We build stretch-wrapping lines for factories that ship goods on pallets. Many of our customers must put each loaded pallet on a second, carrier pallet before it leaves. Today a truck driver does this by hand: he blocks the line and damages loads. We need a pallet stacker with a built-in chain conveyor. It takes a loaded pallet arriving at right angles to a roller line, picks it up, lets a carrier pallet run in below, and sets the load on it. While it waits for a carrier, other loads up to 1,200 mm high must still pass underneath.

It stands inside the wrapper's fence in a dry, dusty hall and works two shifts. It may be fixed to the floor. Fitters must be able to work safely under the empty lift. Three customers want machines this year, so nothing may wait for long-lead tooling.

Our works cuts, folds, welds, machines and paints steel. Local firms cast, forge, mould, harden, grind and cut gears for us, and drives come from the trade.

| Need | Target or limit |
|---|---|
| Load, with its pallet | 1,200 kg |
| Pallet | EN 13698-1, 1,200 x 800 x 144 mm, lengthwise on the roller line |
| Roller line, top | 545 mm above floor |
| Feeding conveyor, top | 570 mm above floor |
| Rise of the pallet above the rollers | at least 1,350 mm |
| Time per pallet | at most 90 s |
| Space along the roller line | 2,500 mm |
| Space across it | 4,300 mm |
| Height of the machine | 3,000 mm |
| Mass, for the site's truck | 1,600 kg |
| Supply | 400 V three-phase; no compressed air |
| Volume | 30 a year |
| Cost to build | 24,000 euros |

# The design

**One pallet, three movements**

The load is 1,200 kg, or 11.8 kN. It arrives across the line at 570 mm, must land on rollers at 545 mm, and must then rise at least 1,350 mm. So I need a crossing conveyor that can sink between the rollers, something that reaches under the deck boards, and a lift. The worst case for the structure is the full load at the top, with its centre at the middle of the bed.

**Holding the load without a counterweight**

The lift stands behind the bed, so its load hangs forward. A short base behind the bed, one metre deep, would pull on its rear floor anchors with 8.6 kN in every cycle (11.8 kN x 0.73 m / 1 m). Ballast against that would weigh almost 900 kg, which breaks the mass limit. Instead, two 120 x 80 x 4 floor beams run forward under the bed to a cross beam. The feet then stand from 590 mm in front of the bed's front edge to 1,890 mm behind that edge, with the load's centre at 670 mm between them.

**Tines that slide instead of telescoping**

A telescopic fork saves depth, but it must pack its stages into a pallet opening 100 mm high, and it is a costly unit to buy. There are 4,300 mm of depth, so two plain bars, 80 wide and 60 high, slide 1,100 mm. They leave 20 mm above and below in the opening. Each carries 5.9 kN at 800 mm from its front rollers: 4.7 kN m over 48,000 mm³ is 98 MPa, against a yield of 335 MPa for S355 this thick.

Each bar runs between two pairs of flanged rollers 480 mm apart. The front roller takes 15.7 kN. Its two bushes sit at its ends, beside the plates that hold the pin, so the pin hardly bends. Racks and two pinions on one shaft keep the tines level with each other. They move only when empty: bush friction then asks about 0.15 kN, and the 0.37 kW worm gearmotor gives 1.37 kN.

**Two chains up the mast**

Lifting screws would need a gearbox each and a shaft to keep them in step. A hydraulic lift brings a power pack and oil beside the goods. Two endless 16B chains on one shaft stay in step by themselves.

With an estimated 190 kg of carriage and 153 kg of tines, the lift needs 1,543 x 9.81 = 15.1 kN. The gearmotor gives 19.3 kN at 107 mm/s. The useful power is 1.6 kW, so the motor is 2.2 kW with a brake. Each chain breaks at 60 kN and carries 7.6 kN.

On top of the mast, the 260 mm gearbox would reach 2,875 mm, with 88 kg to service up there. I put it on the floor frame.

**Posts, rollers and top beam**

The load hangs 0.90 m in front of the lifting run: 10.6 kN m. Guide rollers 580 mm apart turn this, with the tines' own weight, into about 9.5 kN on each of the four. Each post then bends with 9.5 kN x 0.58 m = 5.5 kN m, or about 84 MPa even without its front strip. The rollers run inside posts of rolled mast channel, an ordinary structural section. Its raw gap of 76.2 mm is milled to 78.3 mm after welding, for rollers of 77.7 mm.

Each top idler carries two chain pulls, 15.1 kN. The top beam is 160 x 80 x 6 tube, and it rests directly on the posts. Its bending moment is 15.1 kN x 0.33 m = 5.0 kN m, or about 100 MPa where the cable opening and a screw hole weaken it. Each idler hangs on two screws, which tension its chain and share the load between the two.

The sheet between the posts stands on its bottom screws. Its top slides on shoulder screws, because the top beam sinks under load.

**Crossing the rollers**

Three duplex chain strands, 540 mm apart, run under the pallet's blocks. Raising the whole conveyor level takes four lifting points. I let it tilt about its own drive shaft, which needs two and keeps the front end at 570 mm, level with the feeding conveyor. Without compressed air, two eccentrics of 25 mm throw do the lifting. They stop at or near their dead centres, so the load turns them only weakly, and the motor's brake holds them.

Lowered by 3 degrees, the chains lie 19 mm under the roller tops at the pallet's near edge. Horns at the far end stop the pallet at the middle of the bed and sink with the rails. The price is that the pallet leans by about 0.9 degrees before its far edge lands.

The eccentrics need 11.8 kN x 1,245/966 x 25 mm = 380 N m, plus roughly 35 N m for the frame, and the drive gives 430. The strands slide on polyethylene. At a friction of 0.25 they need 127 N m, against 135 from a 0.75 kW gearmotor.

The bed's ten rollers of 76 mm leave gaps for the strands. Two more carry the line in from the conveyor before it. One chain turns all twelve. They need about 25 N m, and the 0.55 kW gearmotor gives 100.

**What 30 a year asks of the pieces**

No piece justifies a mould or die. The frames are sawn tube and laser-cut plate, welded and powder coated. The bed is 4 mm galvanised sheet, laser-cut, folded and bolted, so it needs no paint. Shafts are ground bright bar with milled keyways. Racks and pinions have cut teeth. The strand guides are sawn from an extruded profile and screwed only near their middle, so that they can expand. Motors, bearings, sprockets, chains, rollers and feet are bought.

**Cables, building and service**

The cables of the motors and switches lead to a box on the left post. A duct takes the carriage's cable up into the top beam, and from there an energy chain follows the carriage behind the sheet. Every motor and switch has a plug.

The floor frame is set on its feet first. The lift and transfer shafts drop into open slots with their wheels already fitted. Then come posts, carriage, top beam and lift chains, the bed, the chain frame, and last the rollers and tines.

For work under the carriage, a 30 mm pin behind each post is pushed under a side plate, and the carriage is let down onto both. If the drive is dead, the hand release of its brake does this in short pulls.

A load can be stuck up there when a fitter has to go in, so the pins must hold that too, with 7.6 kN on each. Pins of 24 mm that carried it 57.5 mm from their blocks would bend with about 320 MPa, which leaves no margin. So the blocks reach to 25 mm from the side plates. The pins then carry the load at 32.5 mm, with 93 MPa, or 185 MPa if one takes it all; C45 yields at about 305 MPa. The 3.5 mm weld all round that one's block would bear about 55 MPa.

**Against the brief**

- Load of 1,200 kg: the stresses above stay below yield on paper, and the lift, tine and roller drives suffice; to be tested with an overload. The floor beams are still to be worked out. The chain and transfer drives aren't shown to suffice: their reserves of 6% and 4% rest on estimates.
- Dust and two shifts: the motors are IP55 and the shaft bearings sealed, but the life isn't shown. Fatigue of the welds on top beam, posts and floor beams, and wear of chains and guides, must be worked out before release.
- Pallet: met, with 20 mm above and below the tines.
- Levels: met, at 545 mm for the rollers and 570 mm for the chains' front end.
- Rise: met. The stroke of 1,538 mm less 20 mm of clearance is 1,518 mm, and about 1,490 mm remains after sag. Loads 1,200 mm high pass underneath with about 290 mm to spare.
- Time: to be tested. Full strokes add up to 67 s, which leaves 23 s for creeping and switching.
- Space: met, with 2,225 mm along the line, about 3,820 mm across it with the tines drawn in, and 2,697 mm high when the carriage, with the tines' upright motor, is at its top buffers.
- Mass: estimated at 1,240 kg; to be weighed.
- Supply: met; every drive is electric.
- Work under the lift: met for the empty lift, as asked. On paper the pins, their blocks and the welds also hold a full load that is stuck up there.
- Volume: met in method, since no piece needs tooling.
- Cost: not costed, so the 24,000 euros are open until bought parts and working hours are priced. Plain tines, structural channel for the posts, unpainted bed sheet and catalogue drives serve it.

One weak spot I can't accept: nothing arrests a falling carriage. If one chain breaks, the other holds 15.1 kN with a reserve of four, and a switch under each drive sprocket stops the lift. Neither helps if the shaft, gearbox or brake fails, so before release the carriage needs a safety gear that trips on overspeed, and the posts, guide rollers and tines must be checked for its braking force. It adds mass and cost. The model doesn't yet have this safety gear, so this need is missed.

Weak spots still open: the tine tips should sink about 26 mm at full load and height, which is still to be measured. The buyer has yet to say whether his loads bear that lean, and the 0.9 degrees on the chains. The chain and transfer drives have little to spare at full load: their torques must be measured under it, or larger gearmotors fitted, before release.

design.py (build123d, millimetres) builds the pieces and their assembly, and ends with product, the parts list, where each made piece names the folder of its shop programs. Part 1 of 5:

FILE: design.py
"""Pallet stacker with chain conveyor: a two-post lift with sliding tines behind a roller bed, and three chain strands that tilt up through the bed."""

import functools
import math
from collections import namedtuple

from build123d import *


X, Y, Z = Vector(1, 0, 0), Vector(0, 1, 0), Vector(0, 0, 1)
SIDES = (-1, 1)
ON_BASE = (Align.CENTER, Align.CENTER, Align.MIN)
PAYLOAD = 1200

# Standard parts
PITCH = {4: 0.7, 5: 0.8, 6: 1, 8: 1.25, 10: 1.5, 12: 1.75, 16: 2, 20: 2.5}
CLEAR = {4: 4.5, 5: 5.5, 6: 6.6, 8: 9, 10: 11, 12: 13.5, 16: 17.5, 20: 22}
HEXAGON = {6: (10, 4, 5.2), 8: (13, 5.3, 6.8), 10: (16, 6.4, 8.4), 12: (18, 7.5, 10.8), 16: (24, 10, 14.8), 20: (30, 12.5, 18)}  # across flats, head, nut
CAP_HEAD = {4: (7, 3), 6: (10, 5), 10: (16, 8)}  # diameter, key
SUNK_HEAD = 2.24  # ISO 10642: head over thread
KEY = {25: (8, 7, 4), 35: (10, 8, 5), 50: (14, 9, 5.5)}  # DIN 6885 by shaft: width, height, depth in the shaft
HUB_KEY, BOX_KEY, LIFT_HUB_KEY, LIFT_BOX_KEY = 36, 70, 56, 140
SET_SCREW = 8
FLANGE_UNIT = {35: (130, 90, 16, 34, 48, 44, 12), 50: (157, 116, 18, 43, 63, 54, 16)}  # by bore: bolt centres, width, flange, housing, collar, length, bolt
CHAIN_10B = (15.875, 10.16, 9.65, 14.7, 1.7, 9)  # ISO 606: pitch, roller, inner width, plate height, plate, tooth width
CHAIN_16B = (25.4, 15.88, 17, 21, 3.7, 16.2)
DUPLEX = 16.6  # ISO 606 10B-2, row to row
SHAFT, LIFT_SHAFT, MOTOR_SHAFT, SHAFT_PLAY = 35, 50, 25, 0.04
SHAFT_SLOT, SLEEVE_SLOT, LIFT_SHAFT_SLOT = 42, 46, 62  # open slots through which a shaft is lowered with all its wheels on
SENSOR, SENSOR_HOLES, SENSOR_SET = (40, 26, 12), 20, 4  # inductive block switch with slotted holes
FOOT_D, FOOT_HIGH, STEM = 100, 230, 20
BUFFER_D, BUFFER_HIGH = 40, 30
SPACER, SPACER_HOLE = (20, 4), 20.1
PAD = (25, 10)  # a tapped block, welded on where a wall is too thin for a thread
LEAD_IN = 30  # degrees, at the ends of guides and cams
GLAND, LARGE_GLAND, GLAND_PITCH = 16, 20, 1.5
POWER, SIGNAL, TRAILING = 10, 5, 14  # cables
PLUG = {8: (10, 34, 7), 12: (15, 45, 9), 23: (27, 70, 12)}  # keyed round plugs to IEC 61076-2 and M23, by thread: diameter, length, length of thread

# Floor frame
BEAM = (120, 80, 4)
BEAM_Z = 90
FLOOR_TOP = BEAM_Z + BEAM[1] / 2
FRONT_BEAM, FRONT_BEAM_Y = 1460, -590
LONG_BEAM_X, LONG_BEAM_START = 500, FRONT_BEAM_Y + BEAM[0] / 2
LONG_BEAM_END = 1850
STRINGER, STRINGER_X, STRINGER_Z = (50, 50, 4), 270, 95
LUG, LUG_HOLE, LUG_OUT = (160, 100, 15), 35, 40
MIDDLE_FOOT_Y, MIDDLE_FOOT_OUT = 640, BEAM[0] / 2 + LUG_OUT
UPRIGHT, UPRIGHT_TOP = (140, 60, 7), 560
UPRIGHT_SLOT = (45, 18, 36, 515)  # length, width, from the back, height
BEAM_CAP, BEAM_CAP_LAP, BEAM_CAP_SLANT = 6, 30, 15  # thickness, lap on the upright, set-back of its upper front corner
WELD_LEDGE, LUG_PLAY = 3, 1  # round a cap; beside and under the lug in its window
PIVOT_PLATE = (160, 130, 15)
PIVOT_X = FRONT_BEAM / 2 - UPRIGHT[1] - PIVOT_PLATE[2]
TRAY, TRAY_Y, TRAY_SCREWS = (620, 100, 20, 2), 150, (-30, 30)
FRONT_SCREW_X, FLOOR_EARTH_Y = 156, -60

# Mast
POST = (101.6, 63.5, 12.7)  # rolled mast channel MC 4 x 13.8 to ASTM A6
POST_TRACK, POST_TIPS, TRACK_START, TRACK_CUTTER = 78.3, 60, 20, (20, 1)  # milled after welding, for combined rollers of 77.7
POST_X, POST_Y, POST_TOP = 480, 1465, 2535
POST_BACK = POST_Y + POST[0] / 2
STRIP, STRIP_TOP = (100, 8), 2520
POST_PAD, FOOT_PLATE = 25, 15
POST_BASE = FLOOR_TOP + POST_PAD + FOOT_PLATE
POST_BOLTS = [(x, y) for x in (-40, 30) for y in (-140, 170)]  # from the middle of the floor beam and of the post
BUFFER_X, BUFFER_Y = 392.5, 95
TOP_BEAM, TOP_BEAM_Y = (160, 80, 6), 1463
TOP_BEAM_Z = POST_TOP + TOP_BEAM[1] / 2
END_PLATE, END_TAB = 10, 95
END_BOLTS = [(y, POST_TOP - z) for y in (-25, 25) for z in (25, 70)]
GUARD_GAP = 10  # under the top beam, which sinks with the load
GUARD_PLATE, GUARD_PLATE_Y, GUARD_PLATE_Z = (500, 32, 2.5), 1380, (60, POST_TOP - GUARD_GAP)
GUARD_FLANGE_Z = 345  # the flanges start above the lift bearings
HANGERS, HANGER_Y = (-73, 73), 1405
HANGER_SHOULDER, HANGER_THREAD, HANGER_HEAD = (8, 16), (6, 11), (13, 5.5, 4)  # shoulder screw to ISO 7379: diameter and length of each, and the key
PLATE_SCREWS = (-200, -70, 70, 200)
BRACKET_BOLTS, BRACKET_BOLT_Z = (-123, -16), 2588
TOP_SENSOR = (-70, 1567, 2456)  # trips at the top of the working stroke, 40 before the buffers
LIMIT_CAM, LIMIT_CAM_X, LIMIT_CAM_Z = (120, 12, 56), 439, (943, 2477)  # they open the final limit switch 10 below and 15 above the working stroke
LOCK_BLOCK, LOCK_Z, LOCK_HOLES, LOCK_PIN = (65, 95, 70), 1585, (30, 72), (30, 120)  # holes: for service, for parking
BEAM_CABLE_Z, GROMMET = 2566, 40
CARRIER, CARRIER_X, CARRIER_Y, CARRIER_BEND = 25, (-62, 90), POST_Y - 14, 75  # energy chain: height, its moving and its fixed run
CARRIER_END, CARRIER_SCREWS, CARRIER_PLATE, CARRIER_Z, CARRIER_ARM_Z = (50, 45, 26), (-14, 14), 6, 2465, 103
HAND_HOLE, HAND_HOLE_X = (116, 40), 38
DUCT, DUCT_Z, DUCT_SCREWS = (60, 60, 2), (830, 2350), (950, 1600, 2250)
DUCT_BASE, DUCT_COVER_SCREWS, DUCT_COVER_SCREW_AT = 22, (1280, 1750, 2220), 13
BOX, BOX_Z, BOX_WALL, LID = (146, 175, 94), 737.5, 3, 12
BOX_SCREWS, LID_SCREWS = (-72, 72), [(u, v) for u in (-65, 65) for v in (-79, 79)]
GLANDS = [(25 * (k - 2.5), w) for w in (24, 58) for k in range(6)]
DUCT_GLANDS, INLET, INLET_AT, GASKET = {GLAND: -14, LARGE_GLAND: 12}, 30, 34, (46, 3)
SIGNAL_SOCKET = (-48, -BOX[1] / 2, 41)
TERMINALS, BOX_BOSS, BOX_SEAL = (48, 130, 64), 6, (8, 2, 1.6)  # O-ring: bore, cord, depth of its recess
SOCKET, SOCKET_Z, SOCKET_SCREWS = (80, 90, 100), 603, [(u, -30) for u in (-32, 32)]

# Lift drive
LIFT_Y, LIFT_Z, LIFT_CHAIN_X, LIFT_TEETH = 1500, 260, 150, 17
IDLER_Z = LIFT_Z + 84.5 * CHAIN_16B[0]
LIFT_RANGE, LIFT_HOME, PALLET_HIGH = (-60, 1540), -38, 144  # from buffer to buffer; the pallet is that of EN 13698-1
MAST_TIES = (GUARD_PLATE_Y + GUARD_PLATE[2] + PAD[1] + BEAM[0] / 2, 1620)
LIFT_STAND, LIFT_STAND_X = 15, 215
LIFT_BOX, LIFT_BOX_PLATE = 200, 15
LIFT_BOX_BOLTS = [(y, z) for y in (-60, 60) for z in (-60, 60)]
LIFT_ARM, LIFT_EYE, LIFT_BUSH = 12, (250, -100), (40, 16, 30)  # torque arm: thickness, place of its eye, and its bush: diameter, bolt, length
LIFT_SHAFT_END = LIFT_STAND_X + LIFT_STAND / 2 + FLANGE_UNIT[50][5]
LIFT_HUB, LIFT_SLEEVE = 60, (57, 3)
SHOE, SHOE_RADIUS, SHOE_SENSOR = (190, 12), 81, (0, -100)  # 4 under the rollers, which must rise 14 to pass a tooth
BOTTOM_SENSOR = (193, 187)  # from the lift shaft; trips at LIFT_HOME
IDLER_GAP, IDLER_LUG, LIFT_PIN, LIFT_PIN_LONG = 50, 12, 35, 140
TAKE_UP, TAKE_UP_SCREWS, SCREW_SLEEVE = (-5, 45), (-56, 56), (24, 3)  # each idler by itself; 25.4 takes out two links

# Carriage: y from the middle of the posts, z from the middle of the tines
TINE_Z = 655
SIDE_X, SIDE_PLATE, CHEEK_X, CHEEK = 385, 15, 236, 12
SIDE_WINDOWS = [(245, 430, -145, -45), (-5, 85, -255, -115)]
GUIDE_D, GUIDE_RING, GUIDE_Z = 77.7, (3.5, 26.5), (-335, 245)  # the ring is measured from the web of the post
GUIDE_REACH = POST_X - POST[2] - SIDE_X - SIDE_PLATE
GUIDE_BOLTS = [(y, z) for y in (-25, 25) for z in (-45, 45)]
CROSS_TUBE, CROSS_TUBES = (80, 80, 5), [(165, 100), (165, -140), (500, -140)]
ANCHOR_TUBE = (*CROSS_TUBE[:2], 6)
TOP_TUBE, TOP_TUBE_AT = (60, 60, 4), (155, 275)
TIE_ROD, TIE_ROD_AT = 25, (155, 195)
TINE, TINE_X, TINE_TIP = (80, 60), 303, -165  # bright drawn flat, h11 to EN 10278
TINE_LONG, TINE_STROKE, TINE_TAPER = 1830, 1100, (150, 30)
TINE_ROLLER, TINE_FLANGE, BUSH = 60, (72, 13.5), (28, 30)
PIN, PIN_PLAY = 25, 0.04
ROLLER_X, ROLLER_LONG = CHEEK_X + CHEEK + 1, SIDE_X - CHEEK_X - CHEEK - 2
TINE_ROLLERS = [(y, s * (TINE[1] + TINE_ROLLER + 0.6) / 2) for y in (5, 485) for s in SIDES]
MODULE, PINION_TEETH, PINION_FACE, PINION_HUB, BACKLASH = 3, 22, 20, (52, 36), 0.2
RACK, RACK_GAPS, RACK_LINE, RACK_BOLTS, RACK_BOLT_Z = (25, 30), 124, 24, (-500, -250, 0, 250, 500), 8
TOOTH = math.pi * MODULE
PINION_Y, PINION_Z = 315, RACK_LINE + MODULE * PINION_TEETH / 2
RACK_X, RACK_Y = TINE_X + (TINE[0] + RACK[0]) / 2, PINION_Y + (RACK_GAPS / 2 - 3.5) * TOOTH
PINION_X = TINE_X + TINE[0] / 2 + 4  # its teeth clear the tine, which floats 1.5 either way
TINE_BOX, TINE_BOX_X, TINE_BOX_BOLTS = 112, -174, [(-58, 0), (-41, 41), (41, 41), (58, 0)]
TINE_ARM, TINE_EYE, TINE_BUSH = 6, (-70, -110), (28, 10, 20)
TINE_SHAFT_END = SIDE_X + SIDE_PLATE + FLANGE_UNIT[35][5]
DOG, STOP = (47, -16), (38, 40, 12)
TAIL_TIE, TAIL_BOLTS = (20, 50), (-22, 22)
TINE_SENSORS = [(255, 10), (385, 10)]
LOAD_SENSOR, LOAD_SENSOR_AT, LOAD_BEAM = (40, 20, 20), (-37, 51), 8  # its beam runs this far above the tines
LIMIT_SWITCH, LIMIT_SWITCH_X, LIMIT_SCREWS = (50, 31, 31), 383, [(-40, y) for y in (-10, 10)]  # body to EN 50047
PLUNGER, PLUNGER_Z, PLUNGER_REACH, PLUNGER_TRAVEL = 10, 16.5, 61, 6
ANCHOR_FACE = CROSS_TUBES[0][0] - CROSS_TUBE[0] / 2
KEEPER, KEEPER_BOLTS = (40, 32, 70, 4), [(x, z) for x in (-44, 44) for z in (-18, 18)]
CARRIAGE_BOX, CARRIAGE_BOX_X, CARRIAGE_BOX_SCREWS = (120, 60, 45), 120, (-72, 72)
CARRIAGE_GLANDS = [(LARGE_GLAND, -42, -1), (GLAND, -13, -1), (GLAND, 14, -1), (GLAND, 41, -1), (GLAND, 30, 1), (GLAND, 2, 1)]  # thread, place, top or bottom
CARRIAGE_GLAND_AT = 24

# Chain frame: y and z from its shaft, with the rails level
PIVOT_Y, PIVOT_Z, TILT = -575, 520, 3
STRANDS, STRAND_TEETH = (-540, 0, 540), 17
STRAND_CENTRES = 108.5 * CHAIN_10B[0]
RAIL, RAIL_TOP, RAIL_Y = (60, 100, 3), 27, (80, 1660)
RAIL_BOTTOM = RAIL_TOP - RAIL[1]
RAIL_PLATE, NOSE, HEAD_END, TAIL = 8, -81, 200, (1560, 1795)
HEAD_X = RAIL[0] / 2 + RAIL_PLATE
NOSE_PLATE, COVER, COVER_SCREW_Z, COVER_SLOPE = 6, 1.5, -27, 25
HOLDER, GUIDE_Y, GUIDE_SCREWS = (58, 18, 2), (60, 1660), (800, 840, 880, 920)  # screwed at its middle only, so that it can expand
GUIDE, GUIDE_GROOVE = (53, 14), (47, 6.7)  # the connecting link of a 10B-2 chain stands 22.2 from its middle
GUIDE_RIB = (5.5, 12.7, 2.2)  # the ribs run between the plates, under the rollers
PALLET_STOP = (1645, 80)  # face and top; it centres a pallet of 800 on the bed, and sinks under the rollers with the rails
RETURN_STRIP, RETURN_SCREWS = (40, 19, 1540), (800, 880)
STUB, RAIL_FOOT, RAIL_BOLTS = (60, 60, 4), (120, 60, 8), (-46, 46)
FRONT_TUBE, FRONT_TUBE_LONG, FRONT_TUBE_Y, FRONT_TUBE_TOP = (80, 80, 8, 12), 1280, -22, -208
REAR_TUBE, REAR_TUBE_LONG, REAR_TUBE_Y = (60, 60, 8, 12), 1220, 966
REAR_TUBE_Z = RAIL_BOTTOM - RAIL_FOOT[2] - REAR_TUBE[1] / 2
IDLER_PIN, IDLER_PIN_LONG, DRAW_SCREWS = 20, 108, (-46, 46)
CHAIN_SHAFT_END, SLEEVE, SPROCKET_HUB = PIVOT_X - 3, (40, 2), (59, 40)
DRIVE_X, DRIVE_TEETH, DRIVE_Y = -347, 15, 130
DRIVE_Z = -math.sqrt((17.5 * CHAIN_10B[0]) ** 2 - DRIVE_Y ** 2)
DRIVE_FACE, DRIVE_FOOT, DRIVE_FEET = -308, 14, [(x, z) for x in (25, 135) for z in (-66, 66)]
MOTOR_BRACKET, MOTOR_BRACKET_X, MOTOR_BRACKET_Y, MOTOR_HANGER = (125, 98, 5), -218, 28, 12
MOTOR_SLOTS, MOTOR_SLOT_Z, MOTOR_BRACKET_BOLTS = (-35, -5, 40), -138, (-30, 30)
STAY, STAY_SLOTS, STAY_SLOT_Z = MOTOR_BRACKET_Y - FRONT_TUBE_Y - FRONT_TUBE[0] / 2, (-40, 20), -322
DRIVE_GUARD, DRIVE_GUARD_Y, DRIVE_GUARD_TOP = (125, 30, 2), -66, 44
GUARD_SIDE, GUARD_SIDE_X = 5, DRIVE_X - DRIVE_GUARD[0] / 2 + DRIVE_GUARD[2]
GUARD_SEAM, GUARD_SCREWS, GUARD_FOOT_BOLTS = -50, [(-48, z) for z in (-150, -75, -30, 15)], [(-25, -40), (-25, -8)]
HOOD, HOOD_X, HOOD_BOLTS = (80, 90, 124, 2), -120, [(-18, -40), (-18, -5)]
CONDUIT, CONDUIT_X = (30, 15, 1.5), (70, 470)

# Transfer lift
THROW, CAM_D, CAM_WIDE, CAM_X, CAM_LEAD_IN = 25, 110, 40, 315, 1
TRACK_D, TRACK_WIDE, TRACK_Z, TRACK_LUG = 52, 24, -178, 25
TRACK_X = CAM_X + (CAM_WIDE + TRACK_WIDE) / 2 + 1
CAM_Y = PIVOT_Y + REAR_TUBE_Y * math.cos(math.radians(TILT)) + TRACK_Z * math.sin(math.radians(TILT))
CAM_Z = PIVOT_Z - REAR_TUBE_Y * math.sin(math.radians(TILT)) + TRACK_Z * math.cos(math.radians(TILT)) - (TRACK_D + CAM_D) / 2 + THROW
CAM_TIE_Y, CAM_STAND, CAM_STAND_X = 380, 15, 292.5
CAM_BOX, CAM_BOX_BOLTS = 150, [(y, z) for y in (-46, 46) for z in (-46, 46)]
CAM_ARM, CAM_EYE, CAM_BUSH = 8, (-150, -70), (32, 12, 24)
CAM_SENSORS = [(-48, 48), (-48, -48)]  # the lobe swings round behind the shaft, and covers each only in the last 4 degrees

# Roller bed
BED_X, BED_WIDE, BED_TOP = 800, 1340, 550
SHEET, WEB_Y, BOLT_Y = 4, 50, 20
WEB = WEB_Y + SHEET
LEG, LEG_BOTTOM, SOLE, STEM_Y = 110, 105, 12, 22
LEG_X = BED_X - LEG / 2
LOW_RAIL_Z, HOLE_ROW_Z, HOLE_PITCH = (255, 370), 312, 20
LEG_BOLTS, LEG_SCREWS = (290, 335, 500), [(x, 500) for x in (-40, 40)]
SUPPORT, SUPPORTS = 96, [s * x for s in SIDES for x in (100, 220, 320, 440, 640)]
SUPPORT_HOLES = (390, 450)
ROLLER, ROLLER_WALL, ROLLER_Z = 76, 3, 507
AXLE, AXLE_LONG, AXLE_COLLAR = 20, BED_WIDE - 2 * WEB, 26
TUBE_ENDS, ROLLER_NECK = (5, 39), 50  # from the ends of the axle
INFEED_X, INFEED_BOTTOM, INFEED_ROLLERS, INFEED_LEG, INFEED_TIE_X = (-1045, -830), 325, (-985, -875), 80, -900
INFEED_LEG_X, INFEED_LEG_BOLTS = INFEED_X[0] + INFEED_LEG / 2, (-16, 16)
ROLLERS = sorted([*INFEED_ROLLERS, -LEG_X, LEG_X, *(x for x in SUPPORTS if abs(x) > 100)])
ROLLER_TEETH, ROLLER_TEETH_AT = 13, 18  # from the end of the axle
ROLLER_CHAIN_Y = BED_WIDE - WEB - ROLLER_TEETH_AT
BED_TIE_Z, BED_TIE_BOLTS, BED_TIE_HOLES = (330, 400), [(x, z) for x in (-32, 32) for z in (348, 378)], (540, 800, 1070)
BED_TIE_HOLE_Z, EARTH_X = 358, (-580, -540)
ROLLER_DRIVE, STAND_OFF = (200, 334), 50
ROLLER_DRIVE_BOLTS = [(x, z) for x in (-58, 58) for z in (-58, 58)]
SNUB, SNUB_TEETH, SNUB_TRAVEL = (325, 405), 14, (-6, 26)  # it wraps the chain 197 degrees round the motor's sprocket, and takes up 64 of its length
SNUB_PLATE, SNUB_TAIL = (60, 12, 25), 125  # height, thickness, and length beyond each bolt; from the idler to the tail bolt
RETURN_GUIDE, RETURN_GUIDE_X, RETURN_GUIDE_SCREWS = (30, 16), (-690, 220), (-640, -370, -100, 170)
CHAIN_COVER, COVER_BOLTS, INFEED_COVER_BOLTS, COVER_BOLT_Y = (100, 3), (-600, -200, 200, 600), (-1000, -950), 1318
SKIRTS, SKIRT_BOTTOM, SKIRT_HOLE_Z = [(-598, -482), (-178, 178), (482, 598)], 468, 502
CORNER_GUIDE, CORNER_BOLTS = (165, 62), (-25, 25)
END_TRAY, END_TRAY_Y, END_TRAY_TOP, END_TRAY_STUDS = (470, 105, 3), 715, 520, [(185, 40), (185, 75)]
EYE_X, EYE_Z, EYE_BOLTS = 480, 660, (-25, 25)
ROD, ROD_Z, ROD_LONG, ROD_TAB, CLAMP_X, CLAMP_OFFSET = 20, 445, 490, 30, 848, 24
CLAMP_SCREWS = [(Vector(0, 0, 0), -Z), (Vector(0, -CLAMP_OFFSET, 0), X)]
STAFF_Z, FLAG, REFLECTOR_AT = (405, 755), (90, 76, 4), (-62, -38)
FLAG_CORNER = Vector(CLAMP_X, BOLT_Y - CLAMP_OFFSET - ROD / 2, STAFF_Z[1])
REFLECTOR = FLAG_CORNER + Vector(REFLECTOR_AT[0], 0, REFLECTOR_AT[1])
EYE_FOOT = Vector(EYE_X, COVER_BOLT_Y, BED_TOP + CHAIN_COVER[1])
EYE_AIM = (REFLECTOR - Vector(EYE_X, COVER_BOLT_Y, EYE_Z)).normalized()
EYE_HEAD = Plane((0, 0, EYE_Z - EYE_FOOT.Z), x_dir=Z.rotate(Axis.Y, -30).cross(EYE_AIM), z_dir=EYE_AIM)

# Motors, from the output shafts of their gearboxes
Motor = namedtuple("Motor", "flange way d long box_way plug_way")
LIFT_MOTOR = Motor(Y * 180, Y, 210, 430, -X, -X)
TRANSFER_MOTOR = Motor(Y * 130, Y, 160, 330, -X, -X)
TINE_MOTOR = Motor(Z * 230, Z, 130, 215, Y, X)
CHAIN_MOTOR = Motor(X * 175, X, 150, 250, Y, X)
ROLLER_MOTOR = Motor(Z * -160, -Z, 150, 240, -X, Z)
MOTOR_BOX = (90, 84, 40)


def pitch_radius(teeth, chain=CHAIN_10B):
    return chain[0] / 2 / math.sin(math.pi / teeth)


# Features that many pieces share


def spot(at, way):
    """The place at a point whose z points along way."""
    way = Vector(way)
    return Location(Plane(at, x_dir=Y if abs(way.X) > 0.9 else X - way * way.X, z_dir=way))


def outline(plane, corners, radius=0):
    with BuildSketch(plane) as sketch:
        Polygon(*corners, align=None)
        if radius:
            fillet(sketch.vertices(), radius)
    return sketch.sketch


def oblong(plane, u0, u1, v0, v1, radius=0):
    return outline(plane, [(u0, v0), (u1, v0), (u1, v1), (u0, v1)], radius)


def slots(plane, centres, long, wide, angle=90):
    with BuildSketch(plane) as sketch:
        with Locations(*centres):
            SlotOverall(long, wide, rotation=angle)
    return sketch.sketch


def box_section(plane, wide, high, wall, corner=None):
    """A hollow section: cold-formed to EN 10219, or hot-finished to EN 10210 with the corner given."""
    corner = corner or 2 * wall
    with BuildSketch(plane) as sketch:
        RectangleRounded(wide, high, corner)
        RectangleRounded(wide - 2 * wall, high - 2 * wall, corner - wall, mode=Mode.SUBTRACT)
    return sketch.sketch


def channel_section(plane, wide, high, wall):
    u = wide / 2
    return outline(plane, [(-u, 0), (u, 0), (u, high), (u - wall, high), (u - wall, wall), (wall - u, wall), (wall - u, high), (-u, high)])


def disc(plane, d, bore=0):
    with BuildSketch(plane) as sketch:
        Circle(d / 2)
        if bore:
            Circle(bore / 2, mode=Mode.SUBTRACT)
    return sketch.sketch


def turn(profile):
    """Revolves a profile of (radius, z) about z."""
    revolve(outline(Plane.XZ, profile), Axis.Z)


def boss(d, points, way, long, mode=Mode.ADD):
    with Locations(*[spot(p, way) for p in points]):
        Cylinder(d / 2, long, align=ON_BASE, mode=mode)


def drill(d, points, way, deep):
    """Holes that go through; one of a thread's diameter is tapped."""
    boss(d, points, way, deep, Mode.SUBTRACT)


def tap(d, points, way, deep):
    """Blind tapped holes, drilled three pitches deeper."""
    core, floor = d - PITCH[d], deep + 3 * PITCH[d]
    profile = [(0, 0), (d / 2, 0), (d / 2, deep), (core / 2, deep), (core / 2, floor), (0, floor + 0.3 * core)]
    for p in points:
        hole = Plane(spot(p, way))
        revolve(outline(Plane(p, x_dir=hole.x_dir, z_dir=-hole.y_dir), profile), Axis(p, way), mode=Mode.SUBTRACT)


def countersink(d, points, way, deep):
    with Locations(*[spot(p, -way) for p in points]):
        CounterSinkHole(CLEAR[d] / 2, SUNK_HEAD * d / 2, deep, 90)


def open_slot(at, wide, thick):
    """The slot, open at the top, that a shaft is lowered into."""
    extrude(slots(Plane.YZ, [(at[0], at[1] + 200)], 400 + wide, wide), thick, both=True, mode=Mode.SUBTRACT)


def keyed_bore(d, start, end):
    """A bore along z, with its keyway to DIN 6885 toward y."""
    wide, high, sunk = KEY[d]
    drill(d, [(0, 0, start)], Z, end - start)
    extrude(oblong(Plane.XY.offset(start), -wide / 2, wide / 2, 0, d / 2 + high - sunk + 0.3), end - start, mode=Mode.SUBTRACT)


def fold(face, a, b, thick, angle, flange):
    """Bends a flange off the edge from a to b of a sheet's face, on the left of that edge, with an inside radius of one thickness.
    flange is its flat length, or its outline along and away from the bend. Gives the face of the flange."""
    start, end, up = face.from_local_coords(a), face.from_local_coords(b), face.z_dir
    along, long = (end - start).normalized(), (end - start).length
    centre, way = start + up * (2 * thick if angle > 0 else -thick), along * math.copysign(1, angle)
    revolve(oblong(Plane(start, x_dir=along, z_dir=along.cross(up)), 0, long, 0, thick), Axis(centre, way), abs(angle))
    swing = Axis((0, 0, 0), way)
    bent = Plane(centre + (start - centre).rotate(swing, abs(angle)), x_dir=along, z_dir=up.rotate(swing, abs(angle)))
    extrude(outline(bent, flange) if isinstance(flange, list) else oblong(bent, 0, long, 0, flange), thick, dir=bent.z_dir)
    return bent


def pan(face, wide, z0, z1, deep, edges, thick=SHEET, stands=False):
    """A web from z0 to z1 with flanges on the edges named; the top and bottom ones lap the sides, unless it stands on these."""
    bend = 2 * thick
    lap = bend * ("sides" in edges)
    u, v0, v1, reach = wide / 2 - lap, z0 + bend * ("bottom" in edges), z1 - bend * ("top" in edges), deep - bend
    extrude(oblong(face, -u, u, v0, v1), thick, dir=face.z_dir)
    if lap:
        ear = thick - 0.2
        toe = bend if stands else ear
        eared = lambda a, b: [(-a, 0), (v1 - v0 + b, 0), (v1 - v0 + b, reach), (-a, reach)]
        fold(face, (-u, v0), (-u, v1), thick, 90, eared(toe, ear))
        fold(face, (u, v1), (u, v0), thick, 90, eared(ear, toe))
    lapped = [(-lap, 0), (2 * u + lap, 0), (2 * u + lap, reach), (-lap, reach)]
    if "top" in edges:
        fold(face, (-u, v1), (u, v1), thick, 90, lapped)
    if "bottom" in edges:
        fold(face, (u, v0), (-u, v0), thick, 90, reach if stands else lapped)


def tube(section, long):
    """A length of hollow section along x, about its middle."""
    extrude(box_section(Plane.YZ, *section), long / 2, both=True)


def ramped_bar(section, start, end, ramps):
    """A section (x, z) along y, whose top falls toward the ends named by -1 and 1."""
    high = max(z for _, z in section)
    run = high / math.tan(math.radians(LEAD_IN))
    extrude(outline(Plane.XZ.offset(-start), section), end - start, dir=Y)
    for s in ramps:
        y = end if s > 0 else start
        extrude(outline(Plane.YZ, [(y, 0), (y, high), (y - s * run, high)]), 100, both=True, mode=Mode.SUBTRACT)


def sprocket_teeth(plane, teeth, chain):
    """Teeth to ISO 606, with a roller seat on x."""
    pitch, roller = chain[:2]
    radius, seat, flank = pitch_radius(teeth, chain), roller / 2 + 0.1, pitch - roller / 2 - 0.1
    tip = radius + 0.36 * roller
    with BuildSketch(plane) as sketch:
        with BuildLine():
            for k in range(teeth):
                a, b = (Vector(radius, 0).rotate(Axis.Z, 360 * n / teeth) for n in (k, k + 1))
                chord, before = (b - a).normalized(), (Vector(radius, 0).rotate(Axis.Z, 360 * (k - 1) / teeth) - a).normalized()
                spread = math.degrees(math.acos((tip ** 2 + radius ** 2 - flank ** 2) / (2 * tip * radius)))
                rise, fall = b.normalized().rotate(Axis.Z, -spread) * tip, a.normalized().rotate(Axis.Z, spread) * tip
                ThreePointArc(a + before * seat, a - a.normalized() * seat, a + chord * seat)
                RadiusArc(a + chord * seat, rise, -flank)
                Line(rise, fall)
                RadiusArc(fall, b - chord * seat, -flank)
        make_face()
    return sketch.sketch


def chain_path(wheels, chain, seat=None):
    """Rollers of a closed chain that runs anticlockwise round wheels (u, v, teeth), and the wraps (centre, radius, from, to) in radians.
    A wheel that lies outside the loop has its teeth counted negative; seat is the angle of a roller seat on the first wheel."""
    rings = [(Vector(u, v), pitch_radius(teeth, chain), teeth) for u, v, teeth in wheels]
    leaves = []
    for (a, ra, _), (b, rb, _) in zip(rings, rings[1:] + rings[:1]):
        leaves.append(math.atan2((b - a).Y, (b - a).X) - math.acos((ra - rb) / (b - a).length))
    wraps = [(c, r, leaves[k - 1], leaves[k - 1] + (leaves[k] - leaves[k - 1]) % math.copysign(math.tau, r)) for k, (c, r, _) in enumerate(rings)]
    on = lambda c, r, angle: c + Vector(math.cos(angle), math.sin(angle)) * r
    runs = []
    for k, (c, r, start, end) in enumerate(wraps):
        a, b = on(c, r, end), on(*wraps[(k + 1) % len(wraps)][:3])
        runs.append(((end - start) * rings[k][2] / math.tau, lambda f, c=c, r=r, start=start, end=end: on(c, r, start + f * (end - start))))
        runs.append(((b - a).length / chain[0], lambda f, a=a, b=b: a + (b - a) * f))
    total = sum(long for long, _ in runs)
    count, rollers = 2 * round(total / 2), []
    lead = 0 if seat is None else (seat - math.degrees(wraps[0][2])) * wheels[0][2] / 360 % 1
    for n in range(count):
        s = (n + lead) * total / count
        for long, point in runs:
            if s < long:
                rollers.append(point(s / long))
                break
            s -= long
    return rollers, wraps


def phase(path, u, v):
    """The angle at which a wheel at (u, v) has a seat under a roller of the chain."""
    way = min(path[0], key=lambda p: (p - Vector(u, v)).length) - Vector(u, v)
    return math.degrees(math.atan2(way.Y, way.X))


LIFT_PATH = chain_path([(0, 0, LIFT_TEETH), (0, IDLER_Z - LIFT_Z, LIFT_TEETH)], CHAIN_16B)
STRAND_PATH = chain_path([(0, 0, STRAND_TEETH), (STRAND_CENTRES, 0, STRAND_TEETH)], CHAIN_10B)
DRIVE_PATH = chain_path([(0, 0, DRIVE_TEETH), (DRIVE_Y, DRIVE_Z, DRIVE_TEETH)], CHAIN_10B, phase(STRAND_PATH, 0, 0))
RETURN_Z = SNUB[1] + pitch_radius(SNUB_TEETH)
RETURN_NOSE = (RETURN_GUIDE_X[0] + RETURN_GUIDE[1] / math.tan(math.radians(LEAD_IN)), RETURN_Z + pitch_radius(ROLLER_TEETH))
RETURN_GUIDE_Z = RETURN_Z + CHAIN_10B[3] / 2 + 0.2 + RETURN_GUIDE[1] / 2
ROLLER_PATH = chain_path([*((*at, ROLLER_TEETH) for at in (ROLLER_DRIVE, (ROLLERS[-1], ROLLER_Z), (ROLLERS[0], ROLLER_Z), RETURN_NOSE)), (*SNUB, -SNUB_TEETH)], CHAIN_10B)


# Floor frame


def make_front_beam():
    with BuildPart() as beam:
        tube(BEAM, FRONT_BEAM)
        drill(8, [(FRONT_SCREW_X, 0, BEAM[1] / 2)], -Z, BEAM[2])
    return beam.part


def make_front_beam_cap():
    """Keeps an end of the front beam square, and ties the upright's web to it; the foot lug passes through"""
    u, v = BEAM[0] / 2 - WELD_LEDGE, BEAM[1] / 2 - WELD_LEDGE
    back, top = PIVOT_Y + UPRIGHT[0] / 2 - WELD_LEDGE - FRONT_BEAM_Y, BEAM[1] / 2 + BEAM_CAP_LAP
    side, sill = LUG[1] / 2 + LUG_PLAY, LUG_Z - BEAM_Z - LUG_PLAY
    with BuildPart() as cap:
        corners = [(-u, -v), (u, -v), (back, sill), (back, top), (BEAM_CAP_SLANT - u, top), (-u, v)]
        extrude(outline(Plane.YZ, corners, 2 * BEAM[2] - WELD_LEDGE), BEAM_CAP / 2, both=True)
        extrude(oblong(Plane.YZ, -side, side, sill, sill + LUG_PLAY + LUG[2], LUG_PLAY), BEAM_CAP, both=True, mode=Mode.SUBTRACT)
    return cap.part


def make_long_beam():
    with BuildPart() as beam:
        tube(BEAM, LONG_BEAM_END - LONG_BEAM_START)
        drill(8, [(FLOOR_EARTH_Y - (LONG_BEAM_START + LONG_BEAM_END) / 2, 0, BEAM[1] / 2)], -Z, BEAM[2])
    return beam.part


def make_floor_tie():
    with BuildPart() as tie:
        tube(BEAM, 2 * LONG_BEAM_X - BEAM[0])
    return tie.part


def make_plate_pad():
    with BuildPart() as pad:
        extrude(oblong(Plane.XY, -PAD[0] / 2, PAD[0] / 2, -PAD[0] / 2, PAD[0] / 2, 3), PAD[1])
        drill(8, [(0, 0, 0)], Z, PAD[1])
    return pad.part


STRINGER_Y = (LONG_BEAM_START, CAM_TIE_Y - BEAM[0] / 2)


def make_stringer():
    with BuildPart() as stringer:
        tube(STRINGER, STRINGER_Y[1] - STRINGER_Y[0])
        drill(4, [(TRAY_Y + y - sum(STRINGER_Y) / 2, 0, STRINGER[1] / 2) for y in TRAY_SCREWS], -Z, STRINGER[2])
    return stringer.part


def make_foot_lug():
    with BuildPart() as lug:
        extrude(oblong(Plane.XY, LUG_HOLE - LUG[0], LUG_HOLE, -LUG[1] / 2, LUG[1] / 2, 12), LUG[2])
        drill(CLEAR[STEM], [(0, 0, 0)], Z, LUG[2])
    return lug.part


def make_foot_bridge():
    """Lies across a long beam with a foot on each side, so that the beam is not twisted"""
    end = MIDDLE_FOOT_OUT + LUG_HOLE
    with BuildPart() as bridge:
        extrude(oblong(Plane.XY, -end, end, -LUG[1] / 2, LUG[1] / 2, 12), LUG[2])
        drill(CLEAR[STEM], [(s * MIDDLE_FOOT_OUT, 0, 0) for s in SIDES], Z, LUG[2])
    return bridge.part


def make_upright():
    long, wide, back, height = UPRIGHT_SLOT
    with BuildPart() as upright:
        extrude(channel_section(Plane.XY, *UPRIGHT), UPRIGHT_TOP - FLOOR_TOP)
        extrude(slots(Plane.YZ, [(back, height - FLOOR_TOP)], long, wide), UPRIGHT[0], both=True, mode=Mode.SUBTRACT)
    return upright.part


def unit_bolts(bore, y=0, z=0):
    """The two bolts of a flange bearing unit whose shaft lies at (y, z)."""
    return [(y + s * FLANGE_UNIT[bore][0] / 2, z) for s in SIDES]


def across(d, points, thick):
    """Holes at (y, z) through a plate that lies about the plane x = 0."""
    drill(d, [(-thick / 2, y, z) for y, z in points], X, thick)


def sensor_holes(y, z):
    return [(y + s * SENSOR_HOLES / 2, z) for s in SIDES]


def make_pivot_plate():
    wide, high, thick = PIVOT_PLATE
    top = UPRIGHT_TOP - PIVOT_Z - 10
    with BuildPart() as plate:
        extrude(oblong(Plane.YZ, -wide / 2 - 5, wide / 2 + 5, top - high, top, 6), thick / 2, both=True)
        across(12, unit_bolts(SHAFT), thick)
    return plate.part


def make_cam_stand():
    """Carries a bearing of the eccentric shaft and a position switch"""
    base = FLOOR_TOP - CAM_Z
    with BuildPart() as stand:
        extrude(outline(Plane.YZ, [(-50, base), (50, base), (88, -25), (88, 25), (30, 70), (-88, 70), (-88, -70)]), CAM_STAND / 2, both=True)
        open_slot((0, 0), SLEEVE_SLOT, CAM_STAND)
        across(12, unit_bolts(SHAFT), CAM_STAND)
        across(4, [p for at in CAM_SENSORS for p in sensor_holes(*at)], CAM_STAND)
    return stand.part


def arm_lug(corners, thick, bush):
    """Holds the rubber bush of a torque arm, which bears on x = 0; its corners are measured from the bolt."""
    with BuildPart() as lug:
        extrude(outline(Plane.YZ, corners, 4), thick, dir=-X)
        drill(bush[1], [(0, 0, 0)], -X, thick)
    return lug.part


def make_cam_motor_plate():
    """Welded to the front of a floor tie, for the torque arm of the transfer gearmotor"""
    face, middle = CAM_TIE_Y - BEAM[0] / 2 - CAM_Y - CAM_EYE[0], BEAM_Z - CAM_Z - CAM_EYE[1]
    return arm_lug([(-20, -14), (face - 20, middle - 34), (face, middle - 34), (face, middle + 34), (18, 20), (-20, 20)], CAM_STAND, CAM_BUSH)


def make_lift_stand():
    """Carries a bearing of the lift shaft; its horn holds the bottom switch"""
    base, horn = FLOOR_TOP - LIFT_Z, BOTTOM_SENSOR[1] + 15
    with BuildPart() as stand:
        extrude(outline(Plane.YZ, [(-105, base), (168, base), (168, 40), (215, 130), (215, horn), (175, horn), (175, 140), (105, 50), (-105, 50)]), LIFT_STAND / 2, both=True)
        open_slot((0, 0), LIFT_SHAFT_SLOT, LIFT_STAND)
        across(CLEAR[16], unit_bolts(LIFT_SHAFT), LIFT_STAND)
        across(4, sensor_holes(*BOTTOM_SENSOR), LIFT_STAND)
    return stand.part


def make_chain_shoe():
    """Keeps the unloaded run of a lift chain in the teeth. It is open in front, so that a slack or broken chain falls out of them and lies over a switch"""
    wide, thick = SHOE
    with BuildPart() as shoe:
        extrude(oblong(Plane.YZ, -wide / 2, wide / 2, FLOOR_TOP - LIFT_Z, -25), thick / 2, both=True)
        across(2 * SHOE_RADIUS, [(0, 0)], thick)
        extrude(oblong(Plane.YZ, -wide / 2, 0, -SHOE_RADIUS, 0), thick, both=True, mode=Mode.SUBTRACT)
        across(4, sensor_holes(*SHOE_SENSOR), thick)
    return shoe.part


def make_lift_motor_plate():
    """Welded to the back of a floor tie, for the torque arm of the lift gearmotor"""
    face, middle = MAST_TIES[1] + BEAM[0] / 2 - LIFT_Y - LIFT_EYE[0], BEAM_Z - LIFT_Z - LIFT_EYE[1]
    return arm_lug([(face, middle - 34), (face + 30, middle - 34), (24, -20), (24, 22), (-22, 22), (face, middle + 34)], LIFT_BOX_PLATE, LIFT_BUSH)


def make_post_pad():
    with BuildPart() as pad:
        extrude(oblong(Plane.XY, -BEAM[0] / 2 - 5, BEAM[0] / 2 - 5, -165, 195, 8), POST_PAD / 2, both=True)
        drill(16, [(x, y, -POST_PAD / 2) for x, y in POST_BOLTS], Z, POST_PAD)
    return pad.part


def make_cable_tray():
    long, wide, high, thick = TRAY
    with BuildPart() as tray:
        pan(Plane.XY, long, -wide / 2, wide / 2, high, ("top", "bottom"), thick)
        drill(CLEAR[4], [(s * STRINGER_X, y, 0) for s in SIDES for y in TRAY_SCREWS], Z, thick)
    return tray.part


# Mast


def make_post():
    """The track of the guide rollers. Both posts are drilled alike."""
    holes = [(0, z) for z in (*DUCT_SCREWS, *(BOX_Z + v for v in BOX_SCREWS))] + [(u, SOCKET_Z + v) for u, v in SOCKET_SCREWS]
    (wide, high, web), (cutter, corner) = POST, TRACK_CUTTER
    with BuildPart() as post:
        extrude(channel_section(Plane.XY, *POST), POST_TOP - POST_BASE)
        for span, floor in ((POST_TRACK, web), (wide + cutter / 2, POST_TIPS)):
            cut = extrude(oblong(Plane.XZ.offset(-floor), -span / 2, span / 2, TRACK_START, POST_TOP, cutter / 2), high, dir=Y, mode=Mode.PRIVATE)
            add(cut.fillet(corner, cut.edges().group_by(Axis.Y)[0]), mode=Mode.SUBTRACT)
        drill(10, [(u, 0, z - POST_BASE) for u, z in END_BOLTS], Y, POST[2])
        drill(6, [(u, 0, z - POST_BASE) for u, z in holes], Y, POST[2])
    return post.part


def make_limit_cam():
    """Along y from the foot of its ramp, with its face up."""
    wide, thick, long = LIMIT_CAM
    with BuildPart() as cam:
        ramped_bar([(-wide / 2, 0), (wide / 2, 0), (wide / 2, thick), (-wide / 2, thick)], 0, long, [-1])
    return cam.part


def make_lock_block():
    """Behind a post. For work under the carriage its pin is taken from the upright hole and pushed through the level one, under a side plate."""
    wide, long, high = LOCK_BLOCK
    with BuildPart() as block:
        extrude(oblong(Plane.XZ, -wide / 2, wide / 2, -high / 2, high / 2), long, dir=Y)
        across(LOCK_PIN[0] + 1, [(LOCK_HOLES[0], 0)], wide)
        drill(LOCK_PIN[0] + 1, [(0, LOCK_HOLES[1], high / 2)], -Z, high)
    return block.part


def make_post_strip():
    with BuildPart() as strip:
        extrude(oblong(Plane.XY, -STRIP[0] / 2, STRIP[0] / 2, -STRIP[1] / 2, STRIP[1] / 2), STRIP_TOP - POST_BASE)
    return strip.part


def make_post_foot():
    with BuildPart() as foot:
        extrude(oblong(Plane.XY, -135, BEAM[0] / 2 - 5, -165, 195, 8), FOOT_PLATE / 2, both=True)
        drill(CLEAR[16], [(x, y, -FOOT_PLATE / 2) for x, y in POST_BOLTS], Z, FOOT_PLATE)
        drill(10, [(BUFFER_X - LONG_BEAM_X, BUFFER_Y, -FOOT_PLATE / 2)], Z, FOOT_PLATE)
    return foot.part


def make_post_gusset():
    with BuildPart() as gusset:
        extrude(outline(Plane.YZ, [(-150, 0), (180, 0), (180, 15), (42, 280), (-42, 280), (-150, 15)]), END_PLATE / 2, both=True)
    return gusset.part


TAKE_UP_X = [s * LIFT_CHAIN_X + x for s in SIDES for x in TAKE_UP_SCREWS]


def make_top_beam():
    wide, high, wall = TOP_BEAM
    with BuildPart() as beam:
        tube(TOP_BEAM, 2 * POST_X)
        drill(10, [(s * BUFFER_X, POST_Y - TOP_BEAM_Y, -high / 2) for s in SIDES], Z, wall)
        drill(HANGER_THREAD[0], [(x, HANGER_Y - TOP_BEAM_Y, -high / 2) for x in HANGERS], Z, wall)
        drill(SCREW_SLEEVE[0] + 0.1, [(x, LIFT_Y - TOP_BEAM_Y, -high / 2) for x in TAKE_UP_X], Z, high)
        drill(SPACER_HOLE, [(x, -wide / 2, BRACKET_BOLT_Z - TOP_BEAM_Z) for x in BRACKET_BOLTS], Y, wide)
        extrude(slots(Plane.XY.offset(-high / 2), [(HAND_HOLE_X, CARRIER_Y - TOP_BEAM_Y)], *HAND_HOLE, 0), wall, mode=Mode.SUBTRACT)
    return beam.part


def make_beam_sleeve():
    """Takes the squeeze of a bolt through the top beam"""
    return spacer(*SPACER, TOP_BEAM[0])


def make_screw_sleeve():
    """Takes the load of a take-up screw into both walls of the top beam"""
    return spacer(*SCREW_SLEEVE, TOP_BEAM[1])


def carrier_plate(back, top):
    """Holds an end of the energy chain, about its screws."""
    with BuildPart() as plate:
        extrude(oblong(Plane.XY, -CARRIER_END[0] / 2, back, -CARRIER_END[0] / 2, top, 2), CARRIER_PLATE, dir=-Z)
        drill(6, [(x, 0, 0) for x in CARRIER_SCREWS], -Z, CARRIER_PLATE)
    return plate.part


def make_carrier_lug():
    return carrier_plate(CARRIER_END[0] / 2, POST_TOP - CARRIER_Z)


def make_carrier_arm():
    return carrier_plate(POST_Y + ANCHOR_FACE - CARRIER_Y, CARRIER_END[0] / 2)


def make_beam_end():
    u, v, tab, middle = TOP_BEAM[0] / 2, TOP_BEAM[1] / 2, POST[0] / 2, POST_Y - TOP_BEAM_Y
    with BuildPart() as plate:
        corners = [(-u, -v), (middle - tab, -v), (middle - tab, -v - END_TAB), (middle + tab, -v - END_TAB), (middle + tab, -v), (u, -v), (u, v), (-u, v)]
        extrude(outline(Plane.YZ, corners, 6), END_PLATE / 2, both=True)
        across(CLEAR[10], [(middle + y, z - TOP_BEAM_Z) for y, z in END_BOLTS], END_PLATE)
        across(GROMMET, [(middle, BEAM_CABLE_Z - TOP_BEAM_Z)], END_PLATE)
    return plate.part


def make_idler_lug():
    """Guides the pin of an idler as it is drawn up; the foot of the slot would catch it"""
    top, wide = POST_TOP - IDLER_Z, LIFT_PIN + 0.4
    with BuildPart() as lug:
        extrude(outline(Plane.YZ, [(-17, -42), (17, -42), (31, -26), (31, top), (-31, top), (-31, -26)]), IDLER_LUG / 2, both=True)
        extrude(slots(Plane.YZ, [(0, sum(TAKE_UP) / 2)], wide + TAKE_UP[1] - TAKE_UP[0], wide), IDLER_LUG, both=True, mode=Mode.SUBTRACT)
    return lug.part


def make_idler_pin():
    """Hangs on two screws, which tension its chain and set the share of the load that it takes"""
    with BuildPart() as pin:
        turn(shaft_profile(LIFT_PIN, LIFT_PIN_LONG / 2))
        drill(16, [(0, -LIFT_PIN / 2, z) for z in TAKE_UP_SCREWS], Y, LIFT_PIN)
    return pin.part


def make_central_plate():
    """Stands on its bottom screws; its top flange slides on the shoulders of the hanger bolts, so that it takes none of the lift's load."""
    wide, deep, thick = GUARD_PLATE
    face, u, (bottom, top) = Plane((0, 0, 0), x_dir=-X, z_dir=Y), wide / 2 - 2 * thick, GUARD_PLATE_Z
    start, end = GUARD_FLANGE_Z - bottom, top - bottom - 2 * thick
    with BuildPart() as plate:
        extrude(outline(face, [(10 - u, 0), (u - 10, 0), (u - 10, start), (u, start), (u, end), (-u, end), (-u, start), (10 - u, start)]), thick, dir=Y)
        fold(face, (-u, start), (-u, end), thick, 90, deep - 2 * thick)
        fold(face, (u, end), (u, start), thick, 90, deep - 2 * thick)
        fold(face, (-u, end), (u, end), thick, 90, 36)
        drill(CLEAR[8], [(x, 0, BEAM_Z - bottom) for x in PLATE_SCREWS], Y, thick)
        drill(CLEAR[8], [(x, HANGER_Y - GUARD_PLATE_Y, top - bottom) for x in HANGERS], -Z, thick)
    return plate.part


def make_top_bracket():
    """Holds the upper limit switch beside the way of the top tube"""
    face, low = Plane((0, 0, 0), x_dir=-X, z_dir=Y), TOP_SENSOR[2] + 2 * SHEET - BRACKET_BOLT_Z
    reach = TOP_SENSOR[1] - TOP_BEAM_Y - TOP_BEAM[0] / 2
    with BuildPart() as bracket:
        extrude(outline(face, [(-25, low), (25, low), (68, -18), (68, 18), (-68, 18), (-68, -18)]), SHEET, dir=Y)
        fold(face, (25, low), (-25, low), SHEET, 90, reach + 8)
        drill(CLEAR[10], [(x - TOP_SENSOR[0], 0, 0) for x in BRACKET_BOLTS], Y, SHEET)
        drill(4, [(0, y, low - 2 * SHEET) for y, _ in sensor_holes(reach, 0)], Z, SHEET)
    return bracket.part


def duct_side_holes(d):
    drill(d, [(z - sum(DUCT_Z) / 2, -DUCT[0] / 2, DUCT_COVER_SCREW_AT) for z in DUCT_COVER_SCREWS], Y, DUCT[0])


def make_duct_base():
    """Along x, with the post at z = 0"""
    wide, _, wall = DUCT
    with BuildPart() as base:
        pan(Plane.XY, DUCT_Z[1] - DUCT_Z[0], wall - wide / 2, wide / 2 - wall, DUCT_BASE, ("top", "bottom"), wall)
        drill(CLEAR[6], [(z - sum(DUCT_Z) / 2, 0, 0) for z in DUCT_SCREWS], Z, wall)
        duct_side_holes(4)
    return base.part


def make_cable_duct():
    """A cover that goes over its base when the cables are laid."""
    wide, high, wall = DUCT
    with BuildPart() as duct:
        pan(Plane((0, 0, high), x_dir=X, z_dir=-Z), DUCT_Z[1] - DUCT_Z[0], -wide / 2, wide / 2, high - wall, ("top", "bottom"), wall)
        duct_side_holes(CLEAR[4])
    return duct.part


def shaft_profile(d, end):
    r = (d - SHAFT_PLAY) / 2
    return [(0, end), (r - 0.5, end), (r, end - 0.5), (r, 0.5 - end), (r - 0.5, -end), (0, -end)]


def keyed_shaft(d, end, keys):
    """A shaft along z with keyways (middle, length) to DIN 6885 toward y."""
    wide, _, sunk = KEY[d]
    with BuildPart() as shaft:
        turn(shaft_profile(d, end))
        for middle, long in keys:
            extrude(slots(Plane((0, d / 2 - sunk, middle), x_dir=Z, z_dir=Y), [(0, 0)], long, wide, 0), sunk, dir=Y, mode=Mode.SUBTRACT)
    return shaft.part


LIFT_HUB_X = LIFT_CHAIN_X + (LIFT_HUB - CHAIN_16B[5]) / 2
LIFT_KEYS = [(-LIFT_HUB_X, LIFT_HUB_KEY), (LIFT_HUB_X, LIFT_HUB_KEY), (0, LIFT_BOX_KEY)]
CAM_KEYS = [(-CAM_X - CAM_WIDE / 2, HUB_KEY), (CAM_X + CAM_WIDE / 2, HUB_KEY), (0, BOX_KEY)]
TINE_KEYS = [*((s * (PINION_X + PINION_HUB[1] / 2), HUB_KEY) for s in SIDES), (TINE_BOX_X, BOX_KEY)]
CHAIN_KEYS = [*((x + (SPROCKET_HUB[1] - CHAIN_10B[5] - DUPLEX) / 2, HUB_KEY) for x in STRANDS), (DRIVE_X + (SPROCKET_HUB[1] - CHAIN_10B[5]) / 2, HUB_KEY)]
CAM_SHAFT_END = CAM_X + CAM_WIDE + 2


def make_lift_shaft():
    return keyed_shaft(LIFT_SHAFT, LIFT_SHAFT_END, LIFT_KEYS)


def spacer(d, wall, long):
    with BuildPart() as ring:
        extrude(disc(Plane.XY, d, d - 2 * wall), long / 2, both=True)
    return ring.part


def shaft_sleeve(gap, section=SLEEVE):
    """Fills the gap between two hubs on a shaft, so that each has a face to stop on."""
    return spacer(*section, math.floor(gap[1] - gap[0] - 0.2))

# The gaps along each shaft, in order of x; the inner ring of a flange unit starts 2 from its face
LIFT_GAPS = [(LIFT_BOX / 2, LIFT_HUB_X - LIFT_HUB / 2), (LIFT_HUB_X + LIFT_HUB / 2, LIFT_STAND_X + LIFT_STAND / 2 + 2)]
CAM_GAPS = [(CAM_BOX / 2, CAM_STAND_X - CAM_STAND / 2 - FLANGE_UNIT[SHAFT][5]), (CAM_STAND_X - CAM_STAND / 2 - 2, CAM_X)]
TINE_GAPS = [(-PINION_X, TINE_BOX_X - TINE_BOX / 2), (TINE_BOX_X + TINE_BOX / 2, PINION_X), (PINION_X + PINION_HUB[1], SIDE_X + SIDE_PLATE + 2)]


def make_lift_box_sleeve():
    return shaft_sleeve(LIFT_GAPS[0], LIFT_SLEEVE)


def make_lift_hub_sleeve():
    return shaft_sleeve(LIFT_GAPS[1], LIFT_SLEEVE)


def make_cam_box_sleeve():
    return shaft_sleeve(CAM_GAPS[0])


def make_eccentric_sleeve():
    return shaft_sleeve(CAM_GAPS[1])


def make_tine_box_sleeve():
    return shaft_sleeve(TINE_GAPS[0])


def make_tine_shaft_sleeve():
    return shaft_sleeve(TINE_GAPS[1])


def make_pinion_sleeve():
    return shaft_sleeve(TINE_GAPS[2])


# Carriage and tines


def make_side_plate():
    low = CROSS_TUBES[1][1] - CROSS_TUBE[1] / 2 - 8
    with BuildPart() as plate:
        extrude(outline(Plane.YZ, [(-46, -395), (135, -395), (225, low), (548, low), (548, 120), (240, 120), (198, 310), (-46, 310)], 10), SIDE_PLATE / 2, both=True)
        open_slot((PINION_Y, PINION_Z), SLEEVE_SLOT, SIDE_PLATE)
        for window in SIDE_WINDOWS:
            extrude(oblong(Plane.YZ, *window, 25), SIDE_PLATE, both=True, mode=Mode.SUBTRACT)
        across(PIN, TINE_ROLLERS, SIDE_PLATE)
        across(CLEAR[10], [(y, level + z) for level in GUIDE_Z for y, z in GUIDE_BOLTS] + [TIE_ROD_AT], SIDE_PLATE)
        across(12, unit_bolts(SHAFT, PINION_Y, PINION_Z), SIDE_PLATE)
        across(4, [p for at in TINE_SENSORS for p in sensor_holes(*at)] + [(LOAD_SENSOR_AT[0], z) for z, _ in sensor_holes(LOAD_SENSOR_AT[1], 0)], SIDE_PLATE)
    return plate.part


def make_cheek():
    """The inner support of the tine rollers; its rear edge stops the tines"""
    (y, upper), (_, lower), half = *CROSS_TUBES[:2], CROSS_TUBE[0] / 2
    end, bottom, top = TINE_TIP + TINE_LONG - TINE_STROKE, lower + half, 120
    with BuildPart() as cheek:
        corners = [(-40, bottom), (end, bottom), (end, top), (y + half + 0.5, top), (y + half + 0.5, upper - half), (y - half - 0.5, upper - half), (y - half - 0.5, top), (-40, top)]
        extrude(outline(Plane.YZ, corners, 4), CHEEK / 2, both=True)
        open_slot((PINION_Y, PINION_Z), SHAFT_SLOT + 10, CHEEK)
        across(PIN, TINE_ROLLERS, CHEEK)
    return cheek.part


def make_tine_motor_plate():
    """Stands on a cross tube, for the torque arm of the tine gearmotor"""
    middle, foot = CROSS_TUBES[1][0] - PINION_Y - TINE_EYE[0], CROSS_TUBES[1][1] + CROSS_TUBE[1] / 2 - PINION_Z - TINE_EYE[1]
    return arm_lug([(middle - 25, foot), (middle + 35, foot), (17, -15), (17, 17), (-17, 17)], CHEEK, TINE_BUSH)


def make_cross_tube():
    with BuildPart() as cross:
        tube(CROSS_TUBE, 2 * SIDE_X)
    return cross.part


def make_anchor_tube():
    half, wall = ANCHOR_TUBE[0] / 2, ANCHOR_TUBE[2]
    with BuildPart() as cross:
        tube(ANCHOR_TUBE, 2 * SIDE_X)
        drill(6, [(s * LIFT_CHAIN_X + x, -half, z) for s in SIDES for x, z in KEEPER_BOLTS], Y, wall)
        drill(6, [(CARRIAGE_BOX_X + x, half, 0) for x in CARRIAGE_BOX_SCREWS], -Y, wall)
    return cross.part


def make_top_tube():
    with BuildPart() as cross:
        tube(TOP_TUBE, 2 * SIDE_X)
        drill(4, [(LIMIT_SWITCH_X + x, y, TOP_TUBE[1] / 2) for x, y in LIMIT_SCREWS], -Z, TOP_TUBE[2])
    return cross.part


def make_tie_rod():
    with BuildPart() as rod:
        extrude(disc(Plane.XY, TIE_ROD), SIDE_X, both=True)
        for s in SIDES:
            tap(10, [(0, 0, s * SIDE_X)], Z * -s, 20)
    return rod.part


def make_tine_stop():
    with BuildPart() as stop:
        extrude(oblong(Plane.XY, -STOP[0] / 2, STOP[0] / 2, 0, STOP[1]), STOP[2] / 2, both=True)
    return stop.part
